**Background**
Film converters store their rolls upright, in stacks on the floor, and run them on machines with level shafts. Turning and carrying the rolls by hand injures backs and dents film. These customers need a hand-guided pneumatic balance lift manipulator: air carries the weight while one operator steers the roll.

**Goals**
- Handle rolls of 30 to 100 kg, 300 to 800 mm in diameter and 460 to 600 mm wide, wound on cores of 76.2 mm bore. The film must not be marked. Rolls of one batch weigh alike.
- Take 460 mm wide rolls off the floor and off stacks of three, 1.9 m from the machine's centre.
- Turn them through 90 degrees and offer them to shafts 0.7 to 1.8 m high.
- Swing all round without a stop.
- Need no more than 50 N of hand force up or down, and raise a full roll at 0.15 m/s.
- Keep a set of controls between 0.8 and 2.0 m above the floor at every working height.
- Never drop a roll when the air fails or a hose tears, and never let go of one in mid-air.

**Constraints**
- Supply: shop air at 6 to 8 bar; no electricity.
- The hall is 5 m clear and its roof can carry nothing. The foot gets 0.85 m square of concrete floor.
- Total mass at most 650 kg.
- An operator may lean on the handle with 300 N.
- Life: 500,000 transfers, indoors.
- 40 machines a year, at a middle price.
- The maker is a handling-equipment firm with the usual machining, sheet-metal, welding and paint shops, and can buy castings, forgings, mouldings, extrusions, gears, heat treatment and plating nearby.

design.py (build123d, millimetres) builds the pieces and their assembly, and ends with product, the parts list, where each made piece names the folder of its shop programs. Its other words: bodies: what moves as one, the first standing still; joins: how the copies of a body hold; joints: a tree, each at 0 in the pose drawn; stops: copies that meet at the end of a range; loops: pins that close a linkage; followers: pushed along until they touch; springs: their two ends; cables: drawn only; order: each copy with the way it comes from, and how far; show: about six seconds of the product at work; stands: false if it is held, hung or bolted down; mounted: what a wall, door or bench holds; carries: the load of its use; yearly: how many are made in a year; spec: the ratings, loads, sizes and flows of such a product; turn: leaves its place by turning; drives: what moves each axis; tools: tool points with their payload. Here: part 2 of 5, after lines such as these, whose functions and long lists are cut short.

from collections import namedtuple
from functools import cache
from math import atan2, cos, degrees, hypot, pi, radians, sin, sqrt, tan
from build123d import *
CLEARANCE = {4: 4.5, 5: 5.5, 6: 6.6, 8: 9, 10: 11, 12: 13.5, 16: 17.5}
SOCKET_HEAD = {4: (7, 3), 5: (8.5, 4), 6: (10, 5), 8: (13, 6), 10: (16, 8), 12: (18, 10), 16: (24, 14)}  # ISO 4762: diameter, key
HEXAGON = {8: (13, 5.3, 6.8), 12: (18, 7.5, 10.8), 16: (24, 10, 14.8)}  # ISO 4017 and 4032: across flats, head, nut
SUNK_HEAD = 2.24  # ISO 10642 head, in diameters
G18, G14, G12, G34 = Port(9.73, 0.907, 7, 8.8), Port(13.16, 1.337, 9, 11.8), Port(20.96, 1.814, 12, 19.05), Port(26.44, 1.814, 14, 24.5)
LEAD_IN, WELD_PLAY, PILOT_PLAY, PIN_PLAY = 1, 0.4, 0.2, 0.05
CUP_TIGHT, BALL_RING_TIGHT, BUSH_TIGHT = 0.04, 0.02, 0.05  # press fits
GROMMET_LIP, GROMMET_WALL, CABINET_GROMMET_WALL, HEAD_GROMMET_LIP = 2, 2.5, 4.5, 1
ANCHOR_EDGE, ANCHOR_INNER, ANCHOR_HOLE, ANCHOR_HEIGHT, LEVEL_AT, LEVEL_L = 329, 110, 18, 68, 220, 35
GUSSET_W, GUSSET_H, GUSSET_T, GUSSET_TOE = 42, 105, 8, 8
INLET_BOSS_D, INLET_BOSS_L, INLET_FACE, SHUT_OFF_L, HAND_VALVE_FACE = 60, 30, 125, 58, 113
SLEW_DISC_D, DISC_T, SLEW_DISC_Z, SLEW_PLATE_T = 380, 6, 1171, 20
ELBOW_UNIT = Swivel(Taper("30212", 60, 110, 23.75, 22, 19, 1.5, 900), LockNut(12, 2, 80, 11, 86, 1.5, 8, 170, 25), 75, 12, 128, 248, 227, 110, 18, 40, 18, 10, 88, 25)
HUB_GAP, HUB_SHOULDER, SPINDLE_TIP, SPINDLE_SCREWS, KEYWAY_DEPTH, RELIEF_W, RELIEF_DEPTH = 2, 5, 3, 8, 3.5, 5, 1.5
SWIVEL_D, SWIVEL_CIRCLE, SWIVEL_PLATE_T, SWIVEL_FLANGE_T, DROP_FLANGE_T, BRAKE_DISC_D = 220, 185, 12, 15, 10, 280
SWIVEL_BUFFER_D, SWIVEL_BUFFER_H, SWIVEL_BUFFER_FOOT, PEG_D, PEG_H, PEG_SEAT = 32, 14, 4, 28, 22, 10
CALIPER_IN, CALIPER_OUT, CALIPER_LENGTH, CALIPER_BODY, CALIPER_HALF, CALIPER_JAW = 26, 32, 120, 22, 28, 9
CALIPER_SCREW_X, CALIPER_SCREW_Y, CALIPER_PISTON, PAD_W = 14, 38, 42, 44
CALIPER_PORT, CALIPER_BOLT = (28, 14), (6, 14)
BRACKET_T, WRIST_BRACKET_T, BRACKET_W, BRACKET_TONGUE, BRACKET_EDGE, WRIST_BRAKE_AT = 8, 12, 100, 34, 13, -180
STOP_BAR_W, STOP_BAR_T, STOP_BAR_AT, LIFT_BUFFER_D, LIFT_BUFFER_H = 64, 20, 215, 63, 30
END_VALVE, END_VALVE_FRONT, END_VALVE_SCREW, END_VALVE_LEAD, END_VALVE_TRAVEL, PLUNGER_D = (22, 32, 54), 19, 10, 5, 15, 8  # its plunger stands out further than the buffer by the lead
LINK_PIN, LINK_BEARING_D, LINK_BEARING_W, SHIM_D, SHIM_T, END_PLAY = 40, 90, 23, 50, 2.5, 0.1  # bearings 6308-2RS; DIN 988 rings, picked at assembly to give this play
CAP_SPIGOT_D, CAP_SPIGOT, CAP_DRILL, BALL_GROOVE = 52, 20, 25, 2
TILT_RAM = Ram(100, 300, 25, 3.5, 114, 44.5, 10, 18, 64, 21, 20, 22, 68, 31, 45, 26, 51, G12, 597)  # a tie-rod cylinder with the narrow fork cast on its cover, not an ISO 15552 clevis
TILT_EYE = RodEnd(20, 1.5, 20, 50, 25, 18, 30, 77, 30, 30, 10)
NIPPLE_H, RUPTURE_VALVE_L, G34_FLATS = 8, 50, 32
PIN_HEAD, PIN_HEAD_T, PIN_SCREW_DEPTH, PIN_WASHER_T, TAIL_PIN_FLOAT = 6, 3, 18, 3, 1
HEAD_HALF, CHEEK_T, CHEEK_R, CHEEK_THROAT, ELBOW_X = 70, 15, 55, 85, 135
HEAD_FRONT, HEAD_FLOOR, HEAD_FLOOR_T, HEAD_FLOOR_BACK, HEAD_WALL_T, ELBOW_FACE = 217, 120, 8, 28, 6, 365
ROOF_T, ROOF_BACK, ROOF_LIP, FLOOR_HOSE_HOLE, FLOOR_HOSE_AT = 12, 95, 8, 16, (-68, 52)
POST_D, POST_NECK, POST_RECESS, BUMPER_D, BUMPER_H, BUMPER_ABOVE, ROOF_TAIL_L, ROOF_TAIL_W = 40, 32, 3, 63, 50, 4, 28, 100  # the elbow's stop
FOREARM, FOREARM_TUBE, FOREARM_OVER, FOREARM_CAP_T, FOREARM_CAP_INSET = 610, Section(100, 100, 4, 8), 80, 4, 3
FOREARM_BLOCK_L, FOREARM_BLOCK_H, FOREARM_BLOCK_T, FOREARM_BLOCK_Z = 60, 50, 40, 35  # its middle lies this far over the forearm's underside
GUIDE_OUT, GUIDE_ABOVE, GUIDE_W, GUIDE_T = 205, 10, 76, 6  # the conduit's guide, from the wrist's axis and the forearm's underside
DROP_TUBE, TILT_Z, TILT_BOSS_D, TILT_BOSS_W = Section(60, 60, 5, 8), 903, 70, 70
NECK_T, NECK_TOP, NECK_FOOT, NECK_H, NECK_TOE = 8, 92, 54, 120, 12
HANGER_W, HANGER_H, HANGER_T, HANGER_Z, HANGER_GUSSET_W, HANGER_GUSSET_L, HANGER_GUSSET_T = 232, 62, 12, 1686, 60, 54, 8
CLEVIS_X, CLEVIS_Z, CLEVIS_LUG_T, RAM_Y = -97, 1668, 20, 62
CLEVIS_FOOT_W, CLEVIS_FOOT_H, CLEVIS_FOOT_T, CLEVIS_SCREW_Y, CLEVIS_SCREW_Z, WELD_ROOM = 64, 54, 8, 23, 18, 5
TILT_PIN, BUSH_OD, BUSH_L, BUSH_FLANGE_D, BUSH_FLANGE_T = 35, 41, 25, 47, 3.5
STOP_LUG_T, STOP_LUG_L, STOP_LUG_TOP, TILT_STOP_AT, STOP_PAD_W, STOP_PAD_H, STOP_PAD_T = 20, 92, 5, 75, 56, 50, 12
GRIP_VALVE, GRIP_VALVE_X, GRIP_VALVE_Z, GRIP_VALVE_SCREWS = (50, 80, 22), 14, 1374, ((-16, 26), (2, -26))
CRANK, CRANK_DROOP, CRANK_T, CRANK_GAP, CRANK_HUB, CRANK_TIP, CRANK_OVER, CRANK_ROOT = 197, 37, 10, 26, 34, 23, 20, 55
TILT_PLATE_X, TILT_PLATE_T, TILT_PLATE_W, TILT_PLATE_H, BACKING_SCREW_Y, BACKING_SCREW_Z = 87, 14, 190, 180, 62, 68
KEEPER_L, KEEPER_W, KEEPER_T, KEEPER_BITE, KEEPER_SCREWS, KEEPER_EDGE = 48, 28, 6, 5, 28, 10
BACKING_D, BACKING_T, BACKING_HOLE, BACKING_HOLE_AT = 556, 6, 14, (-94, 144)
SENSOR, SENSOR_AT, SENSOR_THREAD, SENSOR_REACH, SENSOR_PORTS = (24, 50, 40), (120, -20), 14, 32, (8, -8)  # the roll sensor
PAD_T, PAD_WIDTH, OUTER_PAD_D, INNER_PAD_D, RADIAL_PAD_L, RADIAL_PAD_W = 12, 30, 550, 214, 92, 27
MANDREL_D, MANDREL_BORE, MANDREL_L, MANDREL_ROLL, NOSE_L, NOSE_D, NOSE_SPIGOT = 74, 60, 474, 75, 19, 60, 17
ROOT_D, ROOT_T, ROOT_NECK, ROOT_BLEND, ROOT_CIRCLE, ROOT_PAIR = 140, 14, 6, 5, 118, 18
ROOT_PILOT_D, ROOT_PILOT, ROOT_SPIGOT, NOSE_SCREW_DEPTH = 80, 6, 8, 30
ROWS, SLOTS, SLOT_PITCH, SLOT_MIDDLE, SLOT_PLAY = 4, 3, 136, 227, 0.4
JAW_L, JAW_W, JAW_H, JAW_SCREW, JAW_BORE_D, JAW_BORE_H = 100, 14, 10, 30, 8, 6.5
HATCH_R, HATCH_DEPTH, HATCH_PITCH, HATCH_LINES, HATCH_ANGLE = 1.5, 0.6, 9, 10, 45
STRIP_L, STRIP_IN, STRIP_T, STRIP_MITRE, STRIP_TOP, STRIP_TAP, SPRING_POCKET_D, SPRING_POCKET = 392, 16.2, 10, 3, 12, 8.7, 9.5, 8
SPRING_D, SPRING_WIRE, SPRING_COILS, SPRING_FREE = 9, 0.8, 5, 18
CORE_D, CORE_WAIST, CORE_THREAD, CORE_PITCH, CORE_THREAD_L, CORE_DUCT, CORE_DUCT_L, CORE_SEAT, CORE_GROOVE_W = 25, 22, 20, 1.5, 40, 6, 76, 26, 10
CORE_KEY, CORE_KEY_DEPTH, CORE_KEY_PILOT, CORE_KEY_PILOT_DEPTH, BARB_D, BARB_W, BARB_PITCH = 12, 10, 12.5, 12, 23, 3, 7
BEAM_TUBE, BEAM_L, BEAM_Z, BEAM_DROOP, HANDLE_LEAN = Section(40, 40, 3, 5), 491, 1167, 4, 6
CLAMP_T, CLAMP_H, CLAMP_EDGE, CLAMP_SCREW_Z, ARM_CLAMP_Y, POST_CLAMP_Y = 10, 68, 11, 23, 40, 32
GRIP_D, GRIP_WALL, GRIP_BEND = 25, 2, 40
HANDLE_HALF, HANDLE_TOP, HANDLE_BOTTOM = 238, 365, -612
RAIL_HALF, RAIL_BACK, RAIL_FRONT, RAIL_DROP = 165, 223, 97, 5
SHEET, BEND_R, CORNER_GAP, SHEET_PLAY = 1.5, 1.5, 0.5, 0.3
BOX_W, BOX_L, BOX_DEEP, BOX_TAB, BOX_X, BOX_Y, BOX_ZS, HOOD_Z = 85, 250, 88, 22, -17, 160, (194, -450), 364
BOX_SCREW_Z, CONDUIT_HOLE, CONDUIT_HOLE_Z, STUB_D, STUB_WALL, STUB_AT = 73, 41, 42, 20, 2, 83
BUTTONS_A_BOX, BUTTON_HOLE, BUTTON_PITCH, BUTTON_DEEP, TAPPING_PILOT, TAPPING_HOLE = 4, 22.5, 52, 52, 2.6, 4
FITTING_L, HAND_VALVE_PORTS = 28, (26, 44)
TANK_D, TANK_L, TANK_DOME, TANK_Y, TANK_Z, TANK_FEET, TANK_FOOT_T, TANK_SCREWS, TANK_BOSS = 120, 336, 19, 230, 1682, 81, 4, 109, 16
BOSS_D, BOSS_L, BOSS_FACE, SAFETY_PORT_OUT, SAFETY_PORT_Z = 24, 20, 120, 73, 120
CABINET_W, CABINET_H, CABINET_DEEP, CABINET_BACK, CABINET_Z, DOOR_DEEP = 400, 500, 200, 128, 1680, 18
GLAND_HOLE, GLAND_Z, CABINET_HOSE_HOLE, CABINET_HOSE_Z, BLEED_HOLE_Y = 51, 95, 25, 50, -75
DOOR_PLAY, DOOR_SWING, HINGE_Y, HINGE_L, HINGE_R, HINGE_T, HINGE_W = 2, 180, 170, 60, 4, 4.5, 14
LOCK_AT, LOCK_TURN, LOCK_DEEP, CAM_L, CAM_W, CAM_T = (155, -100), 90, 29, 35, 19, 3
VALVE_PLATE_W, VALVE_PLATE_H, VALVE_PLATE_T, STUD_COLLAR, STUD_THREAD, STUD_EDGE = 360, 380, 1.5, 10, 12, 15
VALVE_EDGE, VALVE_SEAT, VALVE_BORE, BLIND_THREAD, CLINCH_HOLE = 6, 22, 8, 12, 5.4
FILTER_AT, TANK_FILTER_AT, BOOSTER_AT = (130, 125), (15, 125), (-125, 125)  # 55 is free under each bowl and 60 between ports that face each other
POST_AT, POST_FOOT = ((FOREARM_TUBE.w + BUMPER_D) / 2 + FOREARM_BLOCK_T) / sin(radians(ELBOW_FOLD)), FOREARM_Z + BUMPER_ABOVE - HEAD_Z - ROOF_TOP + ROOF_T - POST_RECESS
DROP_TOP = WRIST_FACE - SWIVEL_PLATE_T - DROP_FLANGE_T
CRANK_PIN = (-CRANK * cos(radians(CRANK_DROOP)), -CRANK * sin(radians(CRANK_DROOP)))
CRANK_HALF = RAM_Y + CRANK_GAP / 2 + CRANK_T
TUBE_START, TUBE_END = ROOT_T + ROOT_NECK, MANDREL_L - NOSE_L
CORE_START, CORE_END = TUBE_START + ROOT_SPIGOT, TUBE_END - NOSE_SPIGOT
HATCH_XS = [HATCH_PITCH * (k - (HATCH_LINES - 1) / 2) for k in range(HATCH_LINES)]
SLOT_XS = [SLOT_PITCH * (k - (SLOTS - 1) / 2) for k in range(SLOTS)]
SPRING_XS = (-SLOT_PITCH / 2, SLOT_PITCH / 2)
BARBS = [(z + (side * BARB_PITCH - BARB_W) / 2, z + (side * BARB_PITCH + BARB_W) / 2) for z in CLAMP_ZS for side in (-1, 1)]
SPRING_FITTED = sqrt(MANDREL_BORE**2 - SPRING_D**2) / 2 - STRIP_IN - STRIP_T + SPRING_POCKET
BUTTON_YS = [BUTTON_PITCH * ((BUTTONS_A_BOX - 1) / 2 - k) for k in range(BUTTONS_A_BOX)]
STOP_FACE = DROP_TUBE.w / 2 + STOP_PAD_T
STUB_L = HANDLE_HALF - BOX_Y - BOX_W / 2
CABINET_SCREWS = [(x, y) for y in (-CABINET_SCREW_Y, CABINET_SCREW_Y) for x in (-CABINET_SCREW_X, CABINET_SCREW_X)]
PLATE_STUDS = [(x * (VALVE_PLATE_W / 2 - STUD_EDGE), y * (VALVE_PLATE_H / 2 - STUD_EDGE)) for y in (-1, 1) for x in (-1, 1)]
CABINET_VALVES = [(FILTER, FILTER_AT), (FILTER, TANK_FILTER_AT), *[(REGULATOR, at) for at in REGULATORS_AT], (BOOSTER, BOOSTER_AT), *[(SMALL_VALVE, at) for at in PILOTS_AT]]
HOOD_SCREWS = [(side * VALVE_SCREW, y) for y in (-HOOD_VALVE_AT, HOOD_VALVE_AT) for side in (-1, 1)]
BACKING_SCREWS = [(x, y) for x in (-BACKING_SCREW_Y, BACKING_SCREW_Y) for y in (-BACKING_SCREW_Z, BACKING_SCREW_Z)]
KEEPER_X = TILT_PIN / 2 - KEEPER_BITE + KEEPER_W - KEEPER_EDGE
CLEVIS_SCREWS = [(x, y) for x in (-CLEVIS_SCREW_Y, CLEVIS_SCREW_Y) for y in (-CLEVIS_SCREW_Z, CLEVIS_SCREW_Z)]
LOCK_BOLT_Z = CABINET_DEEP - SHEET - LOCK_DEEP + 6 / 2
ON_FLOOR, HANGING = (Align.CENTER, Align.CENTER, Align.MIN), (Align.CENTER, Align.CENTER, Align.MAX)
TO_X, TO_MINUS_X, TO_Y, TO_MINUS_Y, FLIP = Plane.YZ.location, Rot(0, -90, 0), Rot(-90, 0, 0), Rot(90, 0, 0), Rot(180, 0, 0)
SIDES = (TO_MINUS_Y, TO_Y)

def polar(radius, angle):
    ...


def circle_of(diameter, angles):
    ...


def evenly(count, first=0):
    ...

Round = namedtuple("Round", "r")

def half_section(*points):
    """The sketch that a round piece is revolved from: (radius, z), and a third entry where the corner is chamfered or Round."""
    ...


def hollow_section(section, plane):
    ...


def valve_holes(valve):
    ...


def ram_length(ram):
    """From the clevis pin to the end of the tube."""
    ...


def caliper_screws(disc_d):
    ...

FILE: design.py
def make_head_roof():
    """Its origin is on the elbow's axis; the ear in front carries the caliper, the tail behind the stop post."""
    side, end = HEAD_HALF + CHEEK_T + ROOF_LIP, BRAKE_DISC_D / 2 + CALIPER_SCREW_X + BRACKET_EDGE
    with BuildPart() as part:
        with BuildSketch() as outline:
            half = [(-POST_AT - ROOF_TAIL_L, ROOF_TAIL_W / 2), (-ROOF_BACK, side), (HEAD_FRONT - ELBOW_X + ROOF_LIP, side), (end, BRACKET_W / 2)]
            Polygon(*[(x, -y) for x, y in half], *half[::-1], align=None)
            fillet(outline.vertices(), ROOF_LIP)
        extrude(amount=ROOF_T)
        Hole((ELBOW_UNIT.hub_d + WELD_PLAY) / 2)
        with Locations(*caliper_screws(BRAKE_DISC_D)):
            Hole(CLEARANCE[8] / 2)
        with Locations((-POST_AT, 0)):
            Hole((POST_D + WELD_PLAY) / 2)
    return part.part


def make_stop_post():
    """The block on either side of the forearm meets the bumper on its neck, which points to -z from the shoulder."""
    with BuildPart() as part:
        revolve(half_section((0, -BUMPER_H), (POST_NECK / 2, -BUMPER_H, LEAD_IN), (POST_NECK / 2, 0), (POST_D / 2, 0), (POST_D / 2, POST_FOOT, LEAD_IN), (0, POST_FOOT)), Axis.Z)
        with Locations(Pos(0, 0, -BUMPER_H) * FLIP):
            Hole(8 / 2, PIN_SCREW_DEPTH)
    return part.part


def make_forearm():
    with BuildPart() as part:
        extrude(hollow_section(FOREARM_TUBE, Plane.YZ.offset(-FOREARM_OVER)), amount=FOREARM + 2 * FOREARM_OVER)
    return part.part


@cache
def make_forearm_cap():
    with BuildPart() as part:
        with BuildSketch():
            RectangleRounded(FOREARM_TUBE.w - 2 * FOREARM_CAP_INSET, FOREARM_TUBE.h - 2 * FOREARM_CAP_INSET, FOREARM_TUBE.r - FOREARM_CAP_INSET)
        extrude(amount=FOREARM_CAP_T)
        Hole(CLEARANCE[6] / 2)  # vent for welding
    return part.part


@cache
def make_forearm_block():
    """It stops the elbow while there is still room for a hand between the wrist's disc and the links."""
    with BuildPart() as part:
        Box(FOREARM_BLOCK_L, FOREARM_BLOCK_H, FOREARM_BLOCK_T, align=ON_FLOOR)
    return part.part


def make_conduit_guide():
    """Its origin is the gland, which holds the conduit out beyond the wrist, on the side away from the links when the forearm is folded."""
    with BuildPart() as part:
        with BuildSketch():
            Rectangle(GUIDE_OUT - FOREARM_OVER - FOREARM_CAP_T, GUIDE_W, align=(Align.MAX, Align.CENTER))
            Circle(GUIDE_W / 2)
        extrude(amount=GUIDE_T)
        Hole(GLAND_HOLE / 2)
    return part.part


# ---------------------------------------------------------------- drop arm
def make_drop_arm():
    """From the tilt pin upward, coped to its boss."""
    with BuildPart() as part:
        extrude(hollow_section(DROP_TUBE, Plane.XY), amount=DROP_TOP - TILT_Z)
        with Locations(TO_Y):
            Hole(TILT_BOSS_D / 2)
        with Locations(*[Pos(GRIP_VALVE_X + x, -DROP_TUBE.h / 2, GRIP_VALVE_Z + z - TILT_Z) * TO_MINUS_Y for x, z in GRIP_VALVE_SCREWS]):
            Hole(4 / 2, DROP_TUBE.wall)
    return part.part


@cache
def make_neck_gusset():
    face = DROP_TUBE.w / 2
    with BuildPart() as part:
        with BuildSketch():
            Polygon((face, 0), (face, -NECK_H - NECK_TOE), (NECK_FOOT, -NECK_H), (NECK_TOP, 0), align=None)
        extrude(amount=NECK_T)
    return part.part


def make_hanger_plate():
    with BuildPart() as part:
        with BuildSketch():
            RectangleRounded(HANGER_W, HANGER_H, HANGER_T / 2)
        extrude(amount=HANGER_T)
        with Locations(*[(side * RAM_Y + x, y) for side in (-1, 1) for x, y in CLEVIS_SCREWS]):
            Hole(8 / 2)
    return part.part


@cache
def make_hanger_gusset():
    with BuildPart() as part:
        with BuildSketch():
            Polygon((0, 0), (HANGER_GUSSET_L, 0), (HANGER_GUSSET_L, GUSSET_TOE), (GUSSET_TOE, HANGER_GUSSET_W), (0, HANGER_GUSSET_W), align=None)
        extrude(amount=HANGER_GUSSET_T)
    return part.part


@cache
def make_clevis_lug():
    """Its origin is the tilt cylinders' pin."""
    root, middle, half = -CLEVIS_X - DROP_TUBE.w / 2 - HANGER_T - CLEVIS_FOOT_T, HANGER_Z - CLEVIS_Z, CLEVIS_FOOT_H / 2 - WELD_ROOM
    with BuildPart() as part:
        with BuildSketch():
            Polygon((0, -TILT_RAM.ear_r), (root, middle - half), (root, middle + half), (root / 2, middle + half), polar(TILT_RAM.ear_r, 135), align=None)
            Circle(TILT_RAM.ear_r)
        extrude(amount=CLEVIS_LUG_T)
        Hole(TILT_RAM.pin / 2)
    return part.part


@cache
def make_clevis_foot():
    with BuildPart() as part:
        with BuildSketch():
            RectangleRounded(CLEVIS_FOOT_W, CLEVIS_FOOT_H, CLEVIS_FOOT_T / 2)
        extrude(amount=CLEVIS_FOOT_T)
        with Locations(*CLEVIS_SCREWS):
            Hole(CLEARANCE[8] / 2)
    return part.part


def make_tilt_boss():
    bore, half = BUSH_OD / 2, TILT_BOSS_W / 2
    with BuildPart() as part:
        revolve(half_section((bore, -half, LEAD_IN), (TILT_BOSS_D / 2, -half, LEAD_IN), (TILT_BOSS_D / 2, half, LEAD_IN), (bore, half, LEAD_IN)), Axis.Z)
    return part.part


def make_stop_pad():
    """Spreads the upper stop screw's 9 kN into the drop arm's side walls."""
    with BuildPart() as part:
        Box(STOP_PAD_W, STOP_PAD_H, STOP_PAD_T, align=ON_FLOOR)
    return part.part


def make_stop_lug():
    """Behind the tilt boss; the lower stop screw meets its underside when the mandrel is plumb."""
    with BuildPart() as part:
        with BuildSketch():
            Polygon((-STOP_LUG_L, -STOP_FACE), (0, -STOP_FACE), (0, STOP_LUG_TOP), (-TILT_BOSS_D / 2 - STOP_LUG_T, STOP_LUG_TOP), (-STOP_LUG_L, STOP_LUG_T - STOP_FACE), align=None)
            Circle(TILT_BOSS_D / 2, mode=Mode.SUBTRACT)
        extrude(amount=STOP_LUG_T)
    return part.part


# ---------------------------------------------------------------- tilt head
KEEPER_HOLES = [(KEEPER_X, side * KEEPER_SCREWS / 2) for side in (-1, 1)]


@cache
def make_crank():
    """Its origin is the tilt pin; the head plate lies toward +x."""
    along, across = Vector(polar(1, 180 + CRANK_DROOP)), Vector(polar(1, 90 + CRANK_DROOP))
    tip = along * (CRANK + CRANK_OVER)
    with BuildPart() as part:
        with BuildSketch() as outline:
            Polygon((TILT_PLATE_X, -CRANK_ROOT), (TILT_PLATE_X, CRANK_ROOT), across * CRANK_HUB, tip + across * CRANK_TIP, tip - across * CRANK_TIP,
                    along * CRANK_HUB * 1.5 - across * CRANK_TIP, align=None)
            fillet(outline.vertices().filter_by_position(Axis.X, -2 * CRANK, 0), CRANK_T)
        extrude(amount=CRANK_T)
        Hole(TILT_PIN / 2)
        with Locations(CRANK_PIN):
            Hole(TILT_EYE.bore / 2)
        with Locations(*KEEPER_HOLES):
            Hole(6 / 2)
    return part.part


ROOT_HOLES = circle_of(ROOT_CIRCLE, [way * 90 + side * ROOT_PAIR for way in (-1, 1) for side in (-1, 1)])  # between the inner cranks, clear of their welds
TILT_STOPS = [(0, TILT_STOP_AT), (0, -TILT_STOP_AT)]


def make_tilt_plate():
    with BuildPart() as part:
        with BuildSketch():
            RectangleRounded(TILT_PLATE_W, TILT_PLATE_H, TILT_PLATE_T)
        extrude(amount=TILT_PLATE_T)
        Hole((ROOT_PILOT_D + PILOT_PLAY) / 2)
        with Locations(*ROOT_HOLES):
            Hole(CLEARANCE[10] / 2)
        with Locations(*TILT_STOPS):
            Hole(12 / 2)
        with Locations(*BACKING_SCREWS):
            Hole(CLEARANCE[6] / 2)
    return part.part


TILT_PIN_END = CRANK_HALF + KEEPER_T + PIN_HEAD


def make_tilt_pin():
    radius = (TILT_PIN - PIN_PLAY) / 2
    with BuildPart() as part:
        revolve(half_section((0, -CRANK_HALF), (radius, -CRANK_HALF, 2 * LEAD_IN), (radius, TILT_PIN_END, LEAD_IN), (0, TILT_PIN_END)), Axis.Z)
        with Locations((TILT_PIN / 2 - KEEPER_BITE - PILOT_PLAY, 0, CRANK_HALF + KEEPER_T / 2)):  # slot for the keeper plate
            Box(TILT_PIN, TILT_PIN, KEEPER_T + WELD_PLAY, align=(Align.MIN, Align.CENTER, Align.CENTER), mode=Mode.SUBTRACT)
    return part.part


def make_keeper_plate():
    with BuildPart() as part:
        with BuildSketch():
            with Locations((TILT_PIN / 2 - KEEPER_BITE + KEEPER_W / 2, 0)):
                RectangleRounded(KEEPER_W, KEEPER_L, KEEPER_T / 2)
        extrude(amount=KEEPER_T)
        with Locations(*KEEPER_HOLES):
            Hole(CLEARANCE[6] / 2)
    return part.part


def make_backing_plate():
    with BuildPart() as part:
        Cylinder(BACKING_D / 2, BACKING_T, align=ON_FLOOR)
        Hole(ROOT_D / 2 + LEAD_IN)
        with Locations(BACKING_HOLE_AT):
            Hole(BACKING_HOLE / 2)
        with Locations(SENSOR_AT):
            Hole((SENSOR_THREAD + LEAD_IN / 2) / 2)
        with Locations(*BACKING_SCREWS):
            Hole(6 / 2)
    return part.part


def make_ring_pad(diameter):
    with BuildPart() as part:
        Cylinder(diameter / 2, PAD_T, align=ON_FLOOR)
        Hole(diameter / 2 - PAD_WIDTH)
    return part.part


def make_outer_pad():
    return make_ring_pad(OUTER_PAD_D)


def make_inner_pad():
    return make_ring_pad(INNER_PAD_D)


@cache
def make_radial_pad():
    with BuildPart() as part:
        Box(RADIAL_PAD_L, RADIAL_PAD_W, PAD_T, align=(Align.MIN, Align.CENTER, Align.MIN))
    return part.part


# ---------------------------------------------------------------- mandrel
def make_mandrel_root():
    bore, tube, spigot = CORE_THREAD / 2, MANDREL_D / 2, (MANDREL_BORE - 2 * PIN_PLAY) / 2
    with BuildPart() as part:
        revolve(half_section((bore, -ROOT_PILOT), (ROOT_PILOT_D / 2, -ROOT_PILOT, LEAD_IN), (ROOT_PILOT_D / 2, 0), (ROOT_D / 2, 0), (ROOT_D / 2, ROOT_T, LEAD_IN),
                             (tube, ROOT_T, Round(ROOT_BLEND)), (tube, TUBE_START), (spigot, TUBE_START), (spigot, CORE_START, LEAD_IN), (bore, CORE_START)), Axis.Z)
        with Locations(*ROOT_HOLES):
            Hole(10 / 2)
    return part.part


def make_mandrel_tube():
    bore, outside = MANDREL_BORE / 2, MANDREL_D / 2
    with BuildPart() as part:
        revolve(half_section((bore, TUBE_START), (outside, TUBE_START), (outside, TUBE_END), (bore, TUBE_END)), Axis.Z)
        for angle in evenly(ROWS):
            with BuildSketch(Plane(Rot(0, 0, angle) * Pos(outside, 0, SLOT_MIDDLE) * Rot(0, 90, 0))):
                with Locations(*[(x, 0) for x in SLOT_XS]):
                    SlotOverall(JAW_L + SLOT_PLAY, JAW_W + SLOT_PLAY)
            extrude(amount=-STRIP_T, mode=Mode.SUBTRACT)
    return part.part


def make_mandrel_nose():
    spigot, bore = (MANDREL_BORE - 2 * PIN_PLAY) / 2, CLEARANCE[10] / 2
    with BuildPart() as part:
        revolve(half_section((bore, CORE_END + WELD_PLAY), (spigot, CORE_END + WELD_PLAY, LEAD_IN), (spigot, TUBE_END), (MANDREL_D / 2, TUBE_END), (MANDREL_D / 2, TUBE_END + 2 * LEAD_IN),
                             (NOSE_D / 2, MANDREL_L), (bore, MANDREL_L)), Axis.Z)
        with Locations((0, 0, MANDREL_L)):
            CounterSinkHole(bore, (10 * SUNK_HEAD + WELD_PLAY) / 2, counter_sink_angle=90)
    return part.part


CORE_TAIL = CORE_START - CORE_THREAD_L
CORE_VENT = CORE_START + CORE_SEAT + CORE_GROOVE_W / 2


def grooves(outside, floor, spans):
    """The corners of square grooves in a half section."""
    return [corner for start, end in spans for corner in ((outside, start), (floor, start), (floor, end), (outside, end))]


def make_bladder_core():
    """Air enters along the axis and leaves by a cross hole into the groove under the bladder. Two barbs lie under each ferrule; a hexagon key turns the core out from the nose."""
    seat, thread, groove = CORE_D / 2, CORE_THREAD / 2, CORE_START + CORE_SEAT
    with BuildPart() as part:
        revolve(half_section((0, CORE_TAIL), (thread, CORE_TAIL, CORE_PITCH), (thread, CORE_START - RELIEF_W), (thread - RELIEF_DEPTH, CORE_START - RELIEF_W), (thread - RELIEF_DEPTH, CORE_START),
                             (seat, CORE_START), *grooves(seat, BARB_D / 2, BARBS[:2]), *grooves(seat, CORE_WAIST / 2, [(groove, groove + CORE_GROOVE_W)]), *grooves(seat, BARB_D / 2, BARBS[2:]),
                             (seat, CORE_END, LEAD_IN), (0, CORE_END)), Axis.Z)
        with Locations(Pos(0, 0, CORE_TAIL) * FLIP):
            Hole(CORE_DUCT / 2, CORE_DUCT_L)
            Hole(G18.d / 2, G18.depth + 2 * G18.pitch)
        with Locations(Pos(0, 0, CORE_VENT) * TO_X):
            Hole(4 / 2)
        with Locations((0, 0, CORE_END)):
            Hole(10 / 2, NOSE_SCREW_DEPTH)
            Hole(CORE_KEY_PILOT / 2, CORE_KEY_PILOT_DEPTH)
        extrude(hexagon(CORE_KEY, CORE_END), amount=-CORE_KEY_DEPTH, mode=Mode.SUBTRACT)
    return part.part


JAW_SCREWS = [(x + side * JAW_SCREW, 0) for x in SLOT_XS for side in (-1, 1)]
STRIP_SIDE = [(STRIP_IN, 0), (STRIP_IN + STRIP_MITRE, STRIP_MITRE), (STRIP_TOP / 2, STRIP_T)]
STRIP_SECTION = [*STRIP_SIDE, *[(-y, z) for y, z in STRIP_SIDE[::-1]]]


@cache
def make_lug_strip():
    """The four rest on each other's mitres and box the bladder in from ferrule to ferrule; no hole breaks the face that it presses on."""
    with BuildPart() as part:
        with BuildSketch(Plane.YZ):
            Polygon(*STRIP_SECTION, align=None)
        extrude(amount=STRIP_L / 2, both=True)
        with Locations(*[(x, y, STRIP_T) for x, y in JAW_SCREWS]):
            Hole(4 / 2, STRIP_TAP)
        with Locations(*[(x, 0, STRIP_T) for x in SPRING_XS]):
            Hole(SPRING_POCKET_D / 2, SPRING_POCKET)
    return part.part


@cache
def make_gripping_lug():
    with BuildPart() as part:
        with BuildSketch():
            SlotOverall(JAW_L, JAW_W)
        extrude(amount=JAW_H)
        for angle in (-HATCH_ANGLE, HATCH_ANGLE):  # crossed grooves that bite into the core
            with Locations(*[Pos(x, 0, JAW_H + HATCH_R - HATCH_DEPTH) * Rot(0, 0, angle) * TO_Y for x in HATCH_XS]):
                Cylinder(HATCH_R, 3 * JAW_W, mode=Mode.SUBTRACT)
        with Locations((-JAW_SCREW, 0, JAW_H), (JAW_SCREW, 0, JAW_H)):
            CounterBoreHole(CLEARANCE[4] / 2, JAW_BORE_D / 2, JAW_BORE_H)
    return part.part


@cache
def make_lug_spring():
    with BuildPart() as part:
        Cylinder(SPRING_D / 2, SPRING_FITTED, align=ON_FLOOR)
        Hole(SPRING_D / 2 - SPRING_WIRE)
    return part.part


# ---------------------------------------------------------------- handle
def clamp_holes(across):
    return [(x, y) for x in (-across, across) for y in (-CLAMP_SCREW_Z, CLAMP_SCREW_Z)]


def make_clamp_plate(across):
    with BuildPart() as part:
        with BuildSketch():
            RectangleRounded(2 * (across + CLAMP_EDGE), CLAMP_H, CLAMP_T / 2)
        extrude(amount=CLAMP_T)
        with Locations(*clamp_holes(across)):
            Hole(CLEARANCE[8] / 2)
    return part.part


@cache
def make_arm_clamp_plate():
    return make_clamp_plate(ARM_CLAMP_Y)


@cache
def make_post_clamp_plate():
    return make_clamp_plate(POST_CLAMP_Y)


def make_handle_beam():
    """From the drop arm backward along x, mitred to both clamp plates."""
    with BuildPart() as part:
        extrude(hollow_section(BEAM_TUBE, Plane.YZ.offset(-BEAM_TUBE.h)), amount=BEAM_L + 2 * BEAM_TUBE.h)
        split(bisect_by=Plane(Rot(0, 90 - BEAM_DROOP, 0)), keep=Keep.TOP)
        split(bisect_by=Plane(Pos(BEAM_L, 0, 0) * Rot(0, 90 - BEAM_DROOP - HANDLE_LEAN, 0)), keep=Keep.BOTTOM)
    return part.part


def make_bent_tube(corners):
    with BuildPart() as part:
        with BuildLine() as path:
            FilletPolyline(*corners, radius=GRIP_BEND)
        with BuildSketch(Plane(origin=corners[0], z_dir=Vector(corners[1]) - Vector(corners[0]))):
            Circle(GRIP_D / 2)
            Circle(GRIP_D / 2 - GRIP_WALL, mode=Mode.SUBTRACT)
        sweep(path=path.line)
    return part.part


RAIL_CORNERS = [(RAIL_BACK, BEAM_TUBE.w / 2), (RAIL_BACK, RAIL_HALF), (-RAIL_FRONT, RAIL_HALF), (-RAIL_FRONT, -RAIL_HALF), (RAIL_BACK, -RAIL_HALF), (RAIL_BACK, -BEAM_TUBE.w / 2)]
BOW_CORNERS = [(0, HANDLE_BOTTOM), (HANDLE_HALF, HANDLE_BOTTOM), (HANDLE_HALF, HANDLE_TOP), (0, HANDLE_TOP)]


def make_guard_rail():
    return make_bent_tube(RAIL_CORNERS)


@cache
def make_handle_bow():
    return make_bent_tube(BOW_CORNERS)


def make_handle_post():
    with BuildPart() as part:
        extrude(hollow_section(BEAM_TUBE, Plane.XY.offset(HANDLE_BOTTOM)), amount=HANDLE_TOP - HANDLE_BOTTOM)
        with Locations(Pos(0, 0, HANDLE_BOTTOM) * TO_Y, Pos(0, 0, HANDLE_TOP) * TO_Y):
            Hole(GRIP_D / 2)
    return part.part


@cache
def make_box_stub():
    """From the box's wall along x, coped to the bow."""
    with BuildPart() as part:
        with BuildSketch(Plane.YZ):
            Circle(STUB_D / 2)
            Circle(STUB_D / 2 - STUB_WALL, mode=Mode.SUBTRACT)
        extrude(amount=STUB_L)
        with Locations((STUB_L, 0)):
            Hole(GRIP_D / 2)
    return part.part


Tray = namedtuple("Tray", "width length side end base_holes side_holes end_holes")  # holes: (diameter, place, place); in walls, along and above the base; a list for each side and each end
BLIND_END = [(TAPPING_HOLE, 0, BOX_SCREW_Z)]
CONDUIT_END = [*BLIND_END, (CONDUIT_HOLE, 0, CONDUIT_HOLE_Z)]
NESTED = 2 * (SHEET + SHEET_PLAY)
CONTROL_BOX = Tray(BOX_W, BOX_L, BOX_DEEP, BOX_DEEP, [(BUTTON_HOLE, 0, y) for y in BUTTON_YS], ([], []), (CONDUIT_END, BLIND_END))
HOOD = CONTROL_BOX._replace(base_holes=[(CLEARANCE[4], x, y) for x, y in HOOD_SCREWS], end_holes=(CONDUIT_END, CONDUIT_END))
BOX_LID = Tray(BOX_W - NESTED, BOX_L - NESTED, 0, BOX_TAB, [], ([], []), 2 * [[(TAPPING_PILOT, 0, BOX_DEEP - BOX_SCREW_Z)]])

CABINET_WALL, DOOR_OVER = CABINET_DEEP - SHEET, DOOR_PLAY + SHEET
SIDE_HOSE_HOLES = [(CABINET_HOSE_HOLE, y, CABINET_HOSE_Z) for y in (FILTER_AT[1], BLEED_HOLE_Y)]
CABINET = Tray(CABINET_W, CABINET_H, CABINET_WALL, CABINET_WALL, [(CLEARANCE[8], x, y) for x, y in CABINET_SCREWS], ([SIDE_HOSE_HOLES[0], (CLEARANCE[6], LOCK_AT[1], LOCK_BOLT_Z)], SIDE_HOSE_HOLES),
               2 * [[(GLAND_HOLE, 0, GLAND_Z)]])
CABINET_DOOR = Tray(CABINET_W + 2 * DOOR_OVER, CABINET_H + 2 * DOOR_OVER, DOOR_DEEP, DOOR_DEEP, [(BUTTON_HOLE, -LOCK_AT[0], LOCK_AT[1])], ([], []), ([], []))


def tray_walls(tray):
    """For sides and ends: turn about z, distance of the outer face, length of the bend, length and height of the wall, holes."""
    bend = SHEET + BEND_R
    sides = [(turn, tray.width / 2, tray.length - 2 * bend, tray.length - 4 * CORNER_GAP, tray.side, [(d, way * y, z) for d, y, z in holes]) for turn, way, holes in zip((0, 180), (1, -1), tray.side_holes)]
    flat, wall = (tray.width - 2 * bend, tray.width - 2 * (SHEET + CORNER_GAP)) if tray.side else (tray.width, tray.width)
    ends = [(turn, tray.length / 2, flat, wall, tray.end, holes) for turn, holes in zip((90, 270), tray.end_holes)]
    return ends + sides if tray.side else ends


def make_tray(tray):
    """Folded sheet with its base on z = 0 and a relief in each corner."""
    bend, walls = SHEET + BEND_R, tray_walls(tray)
    with BuildPart() as part:
        Box(walls[0][2], tray.length - 2 * bend, SHEET, align=ON_FLOOR)
        for diameter, x, y in tray.base_holes:
            with Locations((x, y, SHEET)):
                Hole(diameter / 2, SHEET)
        for turn, face, flat, length, height, holes in walls:
            with BuildSketch(Plane(Rot(0, 0, turn) * Pos(face - bend, 0, bend) * TO_MINUS_Y)):
                Circle(bend)
                Circle(BEND_R, mode=Mode.SUBTRACT)
                Rectangle(bend, bend, align=(Align.MIN, Align.MAX), mode=Mode.INTERSECT)
            extrude(amount=flat / 2, both=True)
            with BuildSketch(Plane(Rot(0, 0, turn) * Pos(face - SHEET, 0, 0) * TO_X)):
                with Locations((0, (bend + height) / 2)):
                    Rectangle(length, height - bend)
                for diameter, along, above in holes:
                    with Locations((along, above)):
                        Circle(diameter / 2, mode=Mode.SUBTRACT)
            extrude(amount=SHEET)
    return part.part


@cache
def make_control_box():
    return make_tray(CONTROL_BOX)


def make_hood():
    return make_tray(HOOD)


@cache
def make_box_lid():
    return make_tray(BOX_LID)


def make_cabinet():
    return make_tray(CABINET)


def make_cabinet_door():
    return make_tray(CABINET_DOOR)


VALVE_SCREWS = [(x + u, y + v) for valve, (x, y) in CABINET_VALVES for u, v in valve_holes(valve)]


def make_valve_plate():
    with BuildPart() as part:
        with BuildSketch():
            RectangleRounded(VALVE_PLATE_W, VALVE_PLATE_H, STUD_COLLAR)
        extrude(amount=VALVE_PLATE_T)
        with Locations(*PLATE_STUDS):
            Hole(CLEARANCE[8] / 2)
        with Locations(*VALVE_SCREWS):
            Hole(CLINCH_HOLE / 2)
    return part.part


# ---------------------------------------------------------------- standard parts
def shank(d, length):
    return half_section((0, -length), (d / 2, -length, 0.6), (d / 2, 0), (0, 0))


def hexagon(across_flats, z=0):
    with BuildSketch(Plane.XY.offset(z)) as sketch:
        RegularPolygon(across_flats / 2, 6, major_radius=False)
    return sketch.sketch


def hexagon_chamfers(across_flats, height):
    flat, corner = across_flats / 2, across_flats * 0.6
    rise = (corner - flat) * 0.8
    return half_section((0, 0), (flat, 0), (corner, rise), (corner, height - rise), (flat, height), (0, height))


@cache
def make_socket_screw(d, length):
    head, key = SOCKET_HEAD[d]
    with BuildPart() as part:
        revolve(half_section((0, 0), (head / 2, 0), (head / 2, d, d / 10), (0, d)), Axis.Z)
        revolve(shank(d, length), Axis.Z)
        extrude(hexagon(key, d), amount=-0.55 * d, mode=Mode.SUBTRACT)
    return part.part


@cache
def make_sunk_screw(d, length):
    head = d * SUNK_HEAD / 2
    with BuildPart() as part:
        revolve(half_section((0, -length), (d / 2, -length, LEAD_IN), (d / 2, d / 2 - head), (head, 0), (0, 0)), Axis.Z)
        extrude(hexagon(0.6 * d), amount=-0.44 * d, mode=Mode.SUBTRACT)
    return part.part


@cache
def make_hex_bolt(d, length):
    flats, head, _ = HEXAGON[d]
    with BuildPart() as part:
        extrude(hexagon(flats), amount=head)
        revolve(hexagon_chamfers(flats, head), Axis.Z, mode=Mode.INTERSECT)
        revolve(shank(d, length), Axis.Z)
    return part.part


@cache
def make_nut(d, flats=None, height=None):
    flats, height = flats or HEXAGON[d][0], height or HEXAGON[d][2]
    with BuildPart() as part:
        extrude(hexagon(flats), amount=height)
        revolve(hexagon_chamfers(flats, height), Axis.Z, mode=Mode.INTERSECT)
        Hole(d / 2)
    return part.part


@cache
def make_ring(bore, outside, height):
    with BuildPart() as part:
        Cylinder(outside / 2, height, align=ON_FLOOR)
        Hole(bore / 2)
    return part.part


@cache
def make_set_screw(d, length):
    with BuildPart() as part:
        revolve(shank(d, length), Axis.Z)
        extrude(hexagon(d / 2), amount=-0.65 * d, mode=Mode.SUBTRACT)
    return part.part


@cache
def make_pan_screw(d, length, head, height, tip=0.5):
    with BuildPart() as part:
        revolve(half_section((0, -length), (max(d / 2 - tip, 0.35), -length), (d / 2, tip - length), (d / 2, 0), (head / 2, 0), (head / 2, height, height / 2), (0, height)), Axis.Z)
        with Locations((0, 0, height), Pos(0, 0, height) * Rot(0, 0, 90)):
            Box(head / 2, head / 8, height / 2, align=HANGING, mode=Mode.SUBTRACT)
    return part.part


@cache
def make_clinch_nut():
    with BuildPart() as part:
        revolve(half_section((2, -0.9), (CLINCH_HOLE / 2, -0.9), (CLINCH_HOLE / 2, 0), (7.9 / 2, 0), (7.9 / 2, 2), (2, 2)), Axis.Z)
    return part.part


@cache
def make_plate_stud():
    with BuildPart() as part:
        top = STUD_COLLAR + STUD_THREAD
        revolve(half_section((0, 0), (7, 0), (7, STUD_COLLAR), (8 / 2, STUD_COLLAR), (8 / 2, top, LEAD_IN), (0, top)), Axis.Z)
    return part.part


@cache
def make_anchor():
    """Only the part of the stud that stands out of the slab"""
    with BuildPart() as part:
        revolve(half_section((0, 0), (16 / 2, 0), (16 / 2, ANCHOR_HEIGHT, LEAD_IN), (0, ANCHOR_HEIGHT)), Axis.Z)
    return part.part


def raceway(bearing, z):
    """Radius of the cup's track at z from its back face."""
    return bearing.od / 2 - 0.16 * (bearing.od - bearing.bore) + z * tan(radians(15))


@cache
def make_cup(bearing):
    with BuildPart() as part:
        revolve(half_section((raceway(bearing, 0), 0), (bearing.od / 2, 0, LEAD_IN), (bearing.od / 2, bearing.cup), (raceway(bearing, bearing.cup), bearing.cup)), Axis.Z)
    return part.part


@cache
def make_cone(bearing):
    """Inner ring, rollers and cage as one"""
    front, rib = bearing.width - bearing.cone, bearing.bore / 2 + 0.22 * (bearing.od - bearing.bore)
    with BuildPart() as part:
        revolve(half_section((bearing.bore / 2, front), (raceway(bearing, front) - PIN_PLAY, front), (raceway(bearing, bearing.cup) - PIN_PLAY, bearing.cup),
                             (rib, bearing.width), (bearing.bore / 2, bearing.width, bearing.fillet + LEAD_IN / 2)), Axis.Z)
    return part.part


@cache
def make_ball_ring(outer):
    """A 6308-2RS: the inner ring with its groove, or the outer ring with balls and seals as one"""
    track, play, width = LINK_PIN / 2 + 0.16 * (LINK_BEARING_D - LINK_PIN), PIN_PLAY * outer, LINK_BEARING_W
    seat, running, edge = (LINK_BEARING_D if outer else LINK_PIN) / 2, track + play, LEAD_IN / 2
    with BuildPart() as part:
        revolve(half_section((seat, width, edge), (seat, 0, edge), (running, 0, edge), *grooves(running, running - BALL_GROOVE, [(width / 3 + play, 2 * width / 3 - play)]), (running, width, edge)), Axis.Z)
    return part.part


def make_lip_seal(unit):
    lip, outside, t = unit.seal / 2, unit.bearing.od / 2, unit.seal_t
    with BuildPart() as part:
        revolve(half_section((lip + 1, 0), (outside, 0), (outside, t, LEAD_IN), (outside - 3, t), (outside - 3, 3), (lip + 4, 3), (lip + 3, t - 1), (lip + 1, t - 1), (lip, t - 3)), Axis.Z)
    return part.part


def make_lock_nut(unit):
    nut = unit.nut
    with BuildPart() as part:
        revolve(half_section((unit.bearing.bore / 2, 0), (nut.od / 2, 0, 2 * LEAD_IN), (nut.od / 2, nut.t, LEAD_IN), (unit.bearing.bore / 2, nut.t)), Axis.Z)
        with PolarLocations(nut.od / 2, 4):
            Box(2 * SPINDLE_TIP, nut.key, nut.t, align=ON_FLOOR, mode=Mode.SUBTRACT)
    return part.part


def make_tab_washer(unit):
    """The inner tab lies in the spindle's keyway, one outer tab is bent into a slot of the nut."""
    nut, bore, tab = unit.nut, unit.bearing.bore / 2 + PIN_PLAY, unit.nut.key - WELD_PLAY
    with BuildPart() as part:
        with BuildSketch():
            Circle(nut.od / 2 - SPINDLE_TIP)
            with PolarLocations(nut.od / 2 - SPINDLE_TIP, 16, start_angle=180 / 16):
                Rectangle(nut.washer_od - nut.od + 2 * SPINDLE_TIP, tab)
            Circle(bore, mode=Mode.SUBTRACT)
            with Locations((bore, 0)):
                Rectangle(2 * (KEYWAY_DEPTH - LEAD_IN), tab)
            with Locations((nut.od / 2 - SPINDLE_TIP, 0)):
                Rectangle(2 * (nut.washer_t + WELD_PLAY), tab)
        extrude(amount=nut.washer_t)
        with Locations((nut.od / 2 - SPINDLE_TIP + WELD_PLAY, 0)):
            Box(nut.washer_t, tab, nut.t / 2, align=(Align.MIN, Align.CENTER, Align.MIN))
    return part.part


@cache
def make_flanged_bush():
    outside = (BUSH_OD + BUSH_TIGHT) / 2
    with BuildPart() as part:
        revolve(half_section((TILT_PIN / 2, BUSH_FLANGE_T - BUSH_L), (outside, BUSH_FLANGE_T - BUSH_L, LEAD_IN / 2), (outside, 0), (BUSH_FLANGE_D / 2, 0),
                             (BUSH_FLANGE_D / 2, BUSH_FLANGE_T), (TILT_PIN / 2, BUSH_FLANGE_T, LEAD_IN / 2)), Axis.Z)
    return part.part


@cache
def make_lift_buffer():
    with BuildPart() as part:
        revolve(half_section((0, 0), (LIFT_BUFFER_D / 2, 0), (LIFT_BUFFER_D / 2, LIFT_BUFFER_H, LEAD_IN), (0, LIFT_BUFFER_H)), Axis.Z)
        revolve(shank(10, 16), Axis.Z)
    return part.part


def make_swivel_buffer():
    """The head of its screw is the steel core that takes the blow."""
    with BuildPart() as part:
        revolve(half_section((0, 0), (SWIVEL_BUFFER_D / 2, 0), (SWIVEL_BUFFER_D / 2, SWIVEL_BUFFER_H, LEAD_IN), (0, SWIVEL_BUFFER_H)), Axis.Z)
        with Locations((0, 0, SWIVEL_BUFFER_H)):
            CounterBoreHole(CLEARANCE[10] / 2, (SOCKET_HEAD[10][0] + PILOT_PLAY) / 2, SWIVEL_BUFFER_H - SWIVEL_BUFFER_FOOT)
    return part.part


@cache
def make_grommet(hole, groove, wall=GROMMET_WALL, over=GROMMET_LIP):
    """Its outer lip lies on z = 0."""
    bore, lip = hole / 2 - wall, hole / 2 + over
    with BuildPart() as part:
        revolve(half_section((bore, -groove - GROMMET_LIP), (lip, -groove - GROMMET_LIP, LEAD_IN), (lip, -groove), (hole / 2, -groove), (hole / 2, 0), (lip, 0),
                             (lip, GROMMET_LIP, LEAD_IN), (bore, GROMMET_LIP)), Axis.Z)
    return part.part


@cache
def make_hinge_leaf(fixed):
    """Half of a weld-on butt hinge along z. The fixed leaf is as thick as it takes to reach the cabinet's wall, and stops the other when the door lies back."""
    own, other = ((-1, 1), (0,)) if fixed else ((0,), (-1, 1))
    third = HINGE_L / 3
    with BuildPart() as part:
        with Locations((0, -CORNER_GAP if fixed else CORNER_GAP)):
            Box(HINGE_T + DOOR_OVER * fixed, HINGE_W, HINGE_L, align=(Align.MIN, Align.MAX if fixed else Align.MIN, Align.CENTER))
        with Locations(*[(0, 0, k * third) for k in own]):
            Cylinder(HINGE_R, third)
        with Locations(*[(0, 0, k * third) for k in other]):
            Cylinder(HINGE_R + PILOT_PLAY, third + PIN_PLAY, mode=Mode.SUBTRACT)
        Cylinder(HINGE_R / 2 + PIN_PLAY * (not fixed), HINGE_L, mode=Mode.ADD if fixed else Mode.SUBTRACT)
    return part.part


def make_door_lock():
    """The door's inner face is z = 0; the threaded nose looks out through it."""
    bore, ring = 5 + PIN_PLAY, 7 + PIN_PLAY
    with BuildPart() as part:
        revolve(half_section((bore, -LOCK_DEEP), (14, -LOCK_DEEP, LEAD_IN), (14, 0), (11, 0), (11, 8, LEAD_IN / 2), (bore, 8), *grooves(bore, ring, [(PIN_PLAY - 8, -12 - PIN_PLAY)])), Axis.Z)
    return part.part


def make_door_lock_cam():
    with BuildPart() as part:
        revolve(half_section((0, -LOCK_DEEP), (5, -LOCK_DEEP), *grooves(5, 7, [(-12, -8)]), (5, 8), (0, 8)), Axis.Z)
        with BuildSketch(Plane.XY.offset(-LOCK_DEEP)):
            with Locations(((CAM_L - CAM_W / 2) / 2, 0)):
                SlotOverall(CAM_L + CAM_W / 2, CAM_W)
        extrude(amount=-CAM_T)
        with Locations((0, 0, 8)):  # for the key
            Box(2, 8, 4, align=HANGING, mode=Mode.SUBTRACT)
    return part.part


# ---------------------------------------------------------------- pneumatic units
@cache
def make_caliper():
    """Spring applied, air released; x points away from the disc's axis and the mounting face is on top."""
    end = CALIPER_LENGTH / 2
    with BuildPart() as part:
        with BuildSketch() as outline:
            half = [(-CALIPER_IN, CALIPER_SCREW_Y), (-CALIPER_IN / 2, end), (CALIPER_SCREW_X + 8, end - 4), (CALIPER_OUT, end / 2)]
            Polygon(*[(x, -y) for x, y in half], *half[::-1], align=None)
            fillet(outline.vertices(), 10)
        extrude(amount=CALIPER_BODY, both=True)
        chamfer(part.edges().group_by(Axis.Z)[0] + part.edges().group_by(Axis.Z)[-1], 4)
        with Locations((CALIPER_PISTON / 2 - CALIPER_IN + 2, 0)):
            Cylinder(CALIPER_PISTON / 2, 2 * CALIPER_HALF)
        with Locations(*caliper_screws(0)):
            Cylinder(BRACKET_EDGE - 3, 2 * CALIPER_HALF)
        with Locations((4, 0)):  # throat
            Box(2 * CALIPER_IN, 2 * CALIPER_LENGTH, 2 * CALIPER_JAW, align=(Align.MAX, Align.CENTER, Align.CENTER), mode=Mode.SUBTRACT)
        Box(2 * CALIPER_OUT + 2, PAD_W + 2, 2 * CALIPER_JAW, mode=Mode.SUBTRACT)  # window over the pads
        with Locations((CALIPER_OUT - 4, 0)):  # pad pin
            Cylinder(2.5, 2 * CALIPER_JAW)
        with Locations(*[(x, y, CALIPER_HALF) for x, y in caliper_screws(0)]):
            Hole(8 / 2, PIN_SCREW_DEPTH)
        for x, y in caliper_screws(0):  # bridge bolts
            extrude(hexagon(6, -CALIPER_HALF).moved(Pos(x, y)), amount=4, mode=Mode.SUBTRACT)
        with Locations(*[Pos(CALIPER_BOLT[0], 0, z) * side * Pos(0, 0, end - 6) for z in (-CALIPER_BOLT[1], CALIPER_BOLT[1]) for side in SIDES]):  # plug heads on both ends
            Cylinder(4, 6, align=ON_FLOOR)
        with Locations(Pos(CALIPER_OUT - 4, *CALIPER_PORT) * TO_X):  # air port
            Cylinder(4, 14, align=ON_FLOOR)
    return part.part


@cache
def make_brake_pad():
    lining = CALIPER_JAW - DISC_T / 2
    with BuildPart() as part:
        with Locations((2 - CALIPER_IN, 0, DISC_T / 2)):
            Box(CALIPER_IN - 4, PAD_W, lining, align=(Align.MIN, Align.CENTER, Align.MIN))
        with Locations((2 - CALIPER_IN, 0, CALIPER_JAW)):
            Box(CALIPER_IN + CALIPER_OUT - 9, PAD_W, lining / 2, align=(Align.MIN, Align.CENTER, Align.MAX))
    return part.part


def ram_cover(ram, z):
    with BuildSketch(Plane.XY.offset(z)) as sketch:
        RectangleRounded(ram.cap, ram.cap, ram.tie)
    return sketch.sketch


def ram_ports(ram):
    """Where the rear and the front port lie along the cylinder."""
    return ram.tube - ram.front / 2, ram_length(ram) + ram.front / 2


@cache
def make_ram_cap(ram):
    """Rear cover with its fork; the pin lies along y through the origin."""
    with BuildPart() as part:
        extrude(ram_cover(ram, ram.rear), amount=ram.tube - ram.rear)
        with Locations((0, 0, -ram.ear_r)):
            Box(2 * ram.ear_r, ram.ear_w, ram.ear_r + ram.rear, align=ON_FLOOR)
            Box(2 * ram.ear_r, ram.slot, ram.ear_r + ram.rear, align=ON_FLOOR, mode=Mode.SUBTRACT)
        with Locations(TO_Y):
            Hole(ram.pin / 2)
        with Locations((0, 0, ram.rear)):
            with GridLocations(2 * ram.tie_at, 2 * ram.tie_at, 2, 2):
                Cylinder(0.75 * ram.tie, ram.tie / 2, align=HANGING)
        with Locations(Pos(ram.cap / 2, 0, ram_ports(ram)[0]) * TO_X):
            Hole(ram.port.d / 2, ram.port.depth + 3)
    return part.part


@cache
def make_ram_tube(ram):
    with BuildPart() as part:
        with Locations((0, 0, ram.tube)):
            Cylinder(ram.bore / 2 + ram.wall, ram.stroke + ram.piston, align=ON_FLOOR)
            Hole(ram.bore / 2)
    return part.part


@cache
def make_ram_tie_rod(ram):
    with BuildPart() as part:
        Cylinder(ram.tie / 2, ram.stroke + ram.piston, align=ON_FLOOR)
    return part.part


@cache
def make_ram_head(ram):
    with BuildPart() as part:
        extrude(ram_cover(ram, ram_length(ram)), amount=ram.front)
        with Locations((0, 0, ram_length(ram) + ram.front)):
            Cylinder(ram.boss_d / 2, ram.boss, align=ON_FLOOR)
            with GridLocations(2 * ram.tie_at, 2 * ram.tie_at, 2, 2):
                Cylinder(0.75 * ram.tie, ram.tie / 2, align=ON_FLOOR)
            Hole(ram.rod / 2 + PIN_PLAY)
        with Locations(Pos(ram.cap / 2, 0, ram_ports(ram)[1]) * TO_X):
            Hole(ram.port.d / 2, ram.port.depth + 3)
    return part.part


def rod_thread(eye):
    """Tip and root of a piston rod's thread, from the rod end's centre."""
    return eye.engaged - eye.reach, -eye.reach - eye.nut_t - 2 * eye.pitch


@cache
def make_ram_rod(ram, eye):
    """Piston and rod; the origin is the centre of the rod end."""
    (tip, root), back, piston = rod_thread(eye), ram.tube - ram.shortest, ram.bore / 2 - PIN_PLAY
    with BuildPart() as part:
        revolve(half_section((0, back), (piston, back), (piston, back + ram.piston), (ram.rod / 2, back + ram.piston), (ram.rod / 2, root), (eye.thread / 2, root),
                             (eye.thread / 2, tip, LEAD_IN), (0, tip)), Axis.Z)
    return part.part


@cache
def make_rod_end(eye):
    with BuildPart() as part:
        with Locations(TO_Y):
            Cylinder(eye.eye / 2, eye.head_w)
            Cylinder(0.7 * eye.bore, eye.ball_w)
            Hole(eye.bore / 2)
        neck, collar = -0.8 * eye.bore, eye.nut_t - eye.reach
        revolve(half_section((0, -eye.reach), (eye.shank / 2, -eye.reach, LEAD_IN), (eye.shank / 2, collar), (eye.ball_w / 2, collar), (eye.ball_w / 2, -eye.eye * 0.7),
                             (eye.head_w / 2 - LEAD_IN, neck), (0, neck)), Axis.Z)
        with Locations(Pos(0, 0, -eye.reach) * FLIP):
            Hole(eye.thread / 2, eye.engaged + 3)
    return part.part


@cache
def make_elbow_fitting(port, knob=0):
    """Push-in elbow with its spout along x; with a knob, a throttle or check valve."""
    body, collar = 0.48 * port.d + 1, 0.4 * port.d
    with BuildPart() as part:
        extrude(hexagon(port.d + 3), amount=collar)
        revolve(shank(port.d, port.depth), Axis.Z)
        revolve(half_section((0, collar), (body, collar), (body, collar + 2.4 * body, LEAD_IN), (0, collar + 2.4 * body)), Axis.Z)
        with Locations(Pos(0, 0, collar + 1.3 * body) * TO_X):
            Cylinder(0.85 * body, 2.6 * body, align=ON_FLOOR)
        if knob:
            with Locations((0, 0, collar + 2.4 * body)):
                Cylinder(0.6 * body, knob, align=ON_FLOOR)
    return part.part


def make_port_nipple():
    with BuildPart() as part:
        extrude(hexagon(G34_FLATS), amount=NIPPLE_H)
        with Locations(Location(), Pos(0, 0, NIPPLE_H) * FLIP):
            Cylinder(G34.d / 2, G34.depth, align=HANGING)
        Hole(G12.drill / 2)
    return part.part


def make_rupture_valve():
    with BuildPart() as part:
        extrude(hexagon(G34_FLATS), amount=RUPTURE_VALVE_L)
        revolve(shank(G34.d, G34.depth), Axis.Z)
        with Locations((0, 0, RUPTURE_VALVE_L)):
            Hole(G34.d / 2, G34.depth + 3)
    return part.part


PLUNGER_TIP = LIFT_BUFFER_H + END_VALVE_LEAD
PLUNGER_BACK = END_VALVE_FRONT - END_VALVE_TRAVEL - PLUNGER_D


def make_end_valve():
    """The stop bar's inner face is z = 0, and the tail lies toward +z."""
    with BuildPart() as part:
        with Locations((0, 0, END_VALVE_FRONT)):
            Box(*END_VALVE, align=HANGING)
            Hole(PLUNGER_D / 2 + PIN_PLAY, END_VALVE_FRONT - PLUNGER_BACK + END_VALVE_TRAVEL)
        with Locations(*[Pos(0, side * END_VALVE_SCREW, -STOP_BAR_T / 2) * TO_X for side in (-1, 1)]):
            Hole(CLEARANCE[4] / 2)
    return part.part


def make_end_valve_plunger():
    with BuildPart() as part:
        revolve(half_section((0, PLUNGER_BACK), (PLUNGER_D / 2, PLUNGER_BACK), (PLUNGER_D / 2, PLUNGER_TIP, 2 * LEAD_IN), (0, PLUNGER_TIP)), Axis.Z)
    return part.part


@cache
def make_push_in_fitting():
    """G1/2 with a 12 mm socket."""
    with BuildPart() as part:
        extrude(hexagon(G12.d + 3), amount=8)
        revolve(shank(G12.d, G12.depth), Axis.Z)
        Cylinder(10, FITTING_L, align=ON_FLOOR)
    return part.part


def make_shut_off_valve():
    with BuildPart() as part:
        extrude(hexagon(27), amount=SHUT_OFF_L)
        revolve(shank(G12.d, G12.depth), Axis.Z)
        with Locations(Pos(0, 0, SHUT_OFF_L / 2) * TO_Y):  # neck of the stem
            Cylinder(8, 30, align=ON_FLOOR)
        with Locations((0, 0, SHUT_OFF_L)):
            Hole(G12.d / 2, G12.depth + 3)
    return part.part


def make_shut_off_lever():
    with BuildPart() as part:
        with BuildSketch(Plane(Pos(0, 30, SHUT_OFF_L / 2) * TO_Y)):
            with Locations((0, -35)):
                SlotOverall(90, 20, rotation=90)
            with Locations((0, -22)):  # for a padlock
                Circle(4, mode=Mode.SUBTRACT)
        extrude(amount=4)
    return part.part


def make_roll_sensor():
    """Its body lies behind the backing plate; the roll's face pushes the plunger back level with the pads."""
    with BuildPart() as part:
        Box(*SENSOR, align=HANGING)
        revolve(half_section((0, 0), (SENSOR_THREAD / 2, 0), (SENSOR_THREAD / 2, 14), (4, 14), (4, SENSOR_REACH, LEAD_IN), (0, SENSOR_REACH)), Axis.Z)
    return part.part


def make_hand_valve():
    """Its stud screws into the column; inlet and outlet look along x."""
    with BuildPart() as part:
        revolve(shank(8, 10), Axis.Z)
        Cylinder(11, 56, align=ON_FLOOR)
        with Locations(*[Pos(0, 0, z) * TO_X for z in HAND_VALVE_PORTS]):
            Cylinder(6, 20, align=ON_FLOOR)
        with Locations(Pos(0, 0, 38) * TO_Y):
            Cylinder(10, 14, align=ON_FLOOR)
    return part.part


def make_hand_valve_knob():
    with BuildPart() as part:
        with BuildSketch(Plane.YZ):
            Polygon((14, 22), (36, 22), (36, 44), (26, 56), (14, 56), align=None)
        extrude(amount=9, both=True)
    return part.part


@cache
def make_silencer(port, diameter, length):
    with BuildPart() as part:
        revolve(shank(port.d, port.depth), Axis.Z)
        Cylinder(diameter / 2 - 1, length, align=ON_FLOOR)
        with Locations(*[(0, 0, z) for z in range(0, length, 8)]):
            Cylinder(diameter / 2, 4, align=ON_FLOOR)
    return part.part


def make_union_rotor():
    with BuildPart() as part:
        extrude(hexagon(G12.d + 3), amount=10)
        revolve(shank(G12.d, G12.depth), Axis.Z)
        revolve(half_section((0, 0), (10, 0), (10, 25), (15, 25), (15, 35), (10, 35), (10, 45), (0, 45)), Axis.Z)
    return part.part


def make_union_housing():
    with BuildPart() as part:
        revolve(half_section((10 + PIN_PLAY, 11), (21, 11, LEAD_IN), (21, 58, 2 * LEAD_IN), (10, 58), (10, 78), (0, 78), (0, 45 + PIN_PLAY), (10 + PIN_PLAY, 45 + PIN_PLAY)), Axis.Z)
        with Locations((0, 0, 30)):
            Cylinder(15 + PIN_PLAY, 10 + 2 * PIN_PLAY, mode=Mode.SUBTRACT)
    return part.part


TANK_END = TANK_L / 2 + TANK_DOME + TANK_BOSS


def make_air_tank():
    """Its two feet point to -y."""
    radius, half, foot = TANK_D / 2, TANK_L / 2, BOSS_FACE - TANK_Y
    with BuildPart() as part:
        with BuildSketch(Plane.XZ):
            Rectangle(TANK_D, TANK_L)
            with Locations((0, half), (0, -half)):
                Ellipse(radius, TANK_DOME)
            with Locations((0, half - 6), (0, 6 - half)):  # seams
                Rectangle(TANK_D + 3, 5)
            Rectangle(26, 2 * TANK_END)
            split(bisect_by=Plane.YZ)
        revolve(axis=Axis.Z)
        for side in (-1, 1):
            with Locations((0, foot, side * TANK_FEET)):
                Box(40, -foot - radius / 2, TANK_FOOT_T, align=(Align.CENTER, Align.MIN, Align.CENTER))
            with Locations((0, foot, side * (TANK_FEET + 21))):
                Box(40, TANK_FOOT_T, 42, align=(Align.CENTER, Align.MIN, Align.CENTER))
            with Locations(Pos(0, foot, side * TANK_SCREWS) * TO_Y):
                Hole(CLEARANCE[8] / 2, TANK_FOOT_T)
        with Locations((0, 0, TANK_END), Pos(0, 0, -TANK_END) * FLIP):
            Hole(G14.d / 2, G14.depth + 3)
        with Locations(Rot(0, 0, 180) * Pos(radius - 5, 0, -TANK_FEET + 12) * TO_X):  # outlet
            Cylinder(9, 18, align=ON_FLOOR)
        with Locations(Pos(-SAFETY_PORT_OUT, 0, SAFETY_PORT_Z) * TO_MINUS_X):  # socket of the safety valve
            Cylinder(11, 18, align=HANGING)
            Hole(G14.d / 2, G14.depth + 3)
    return part.part
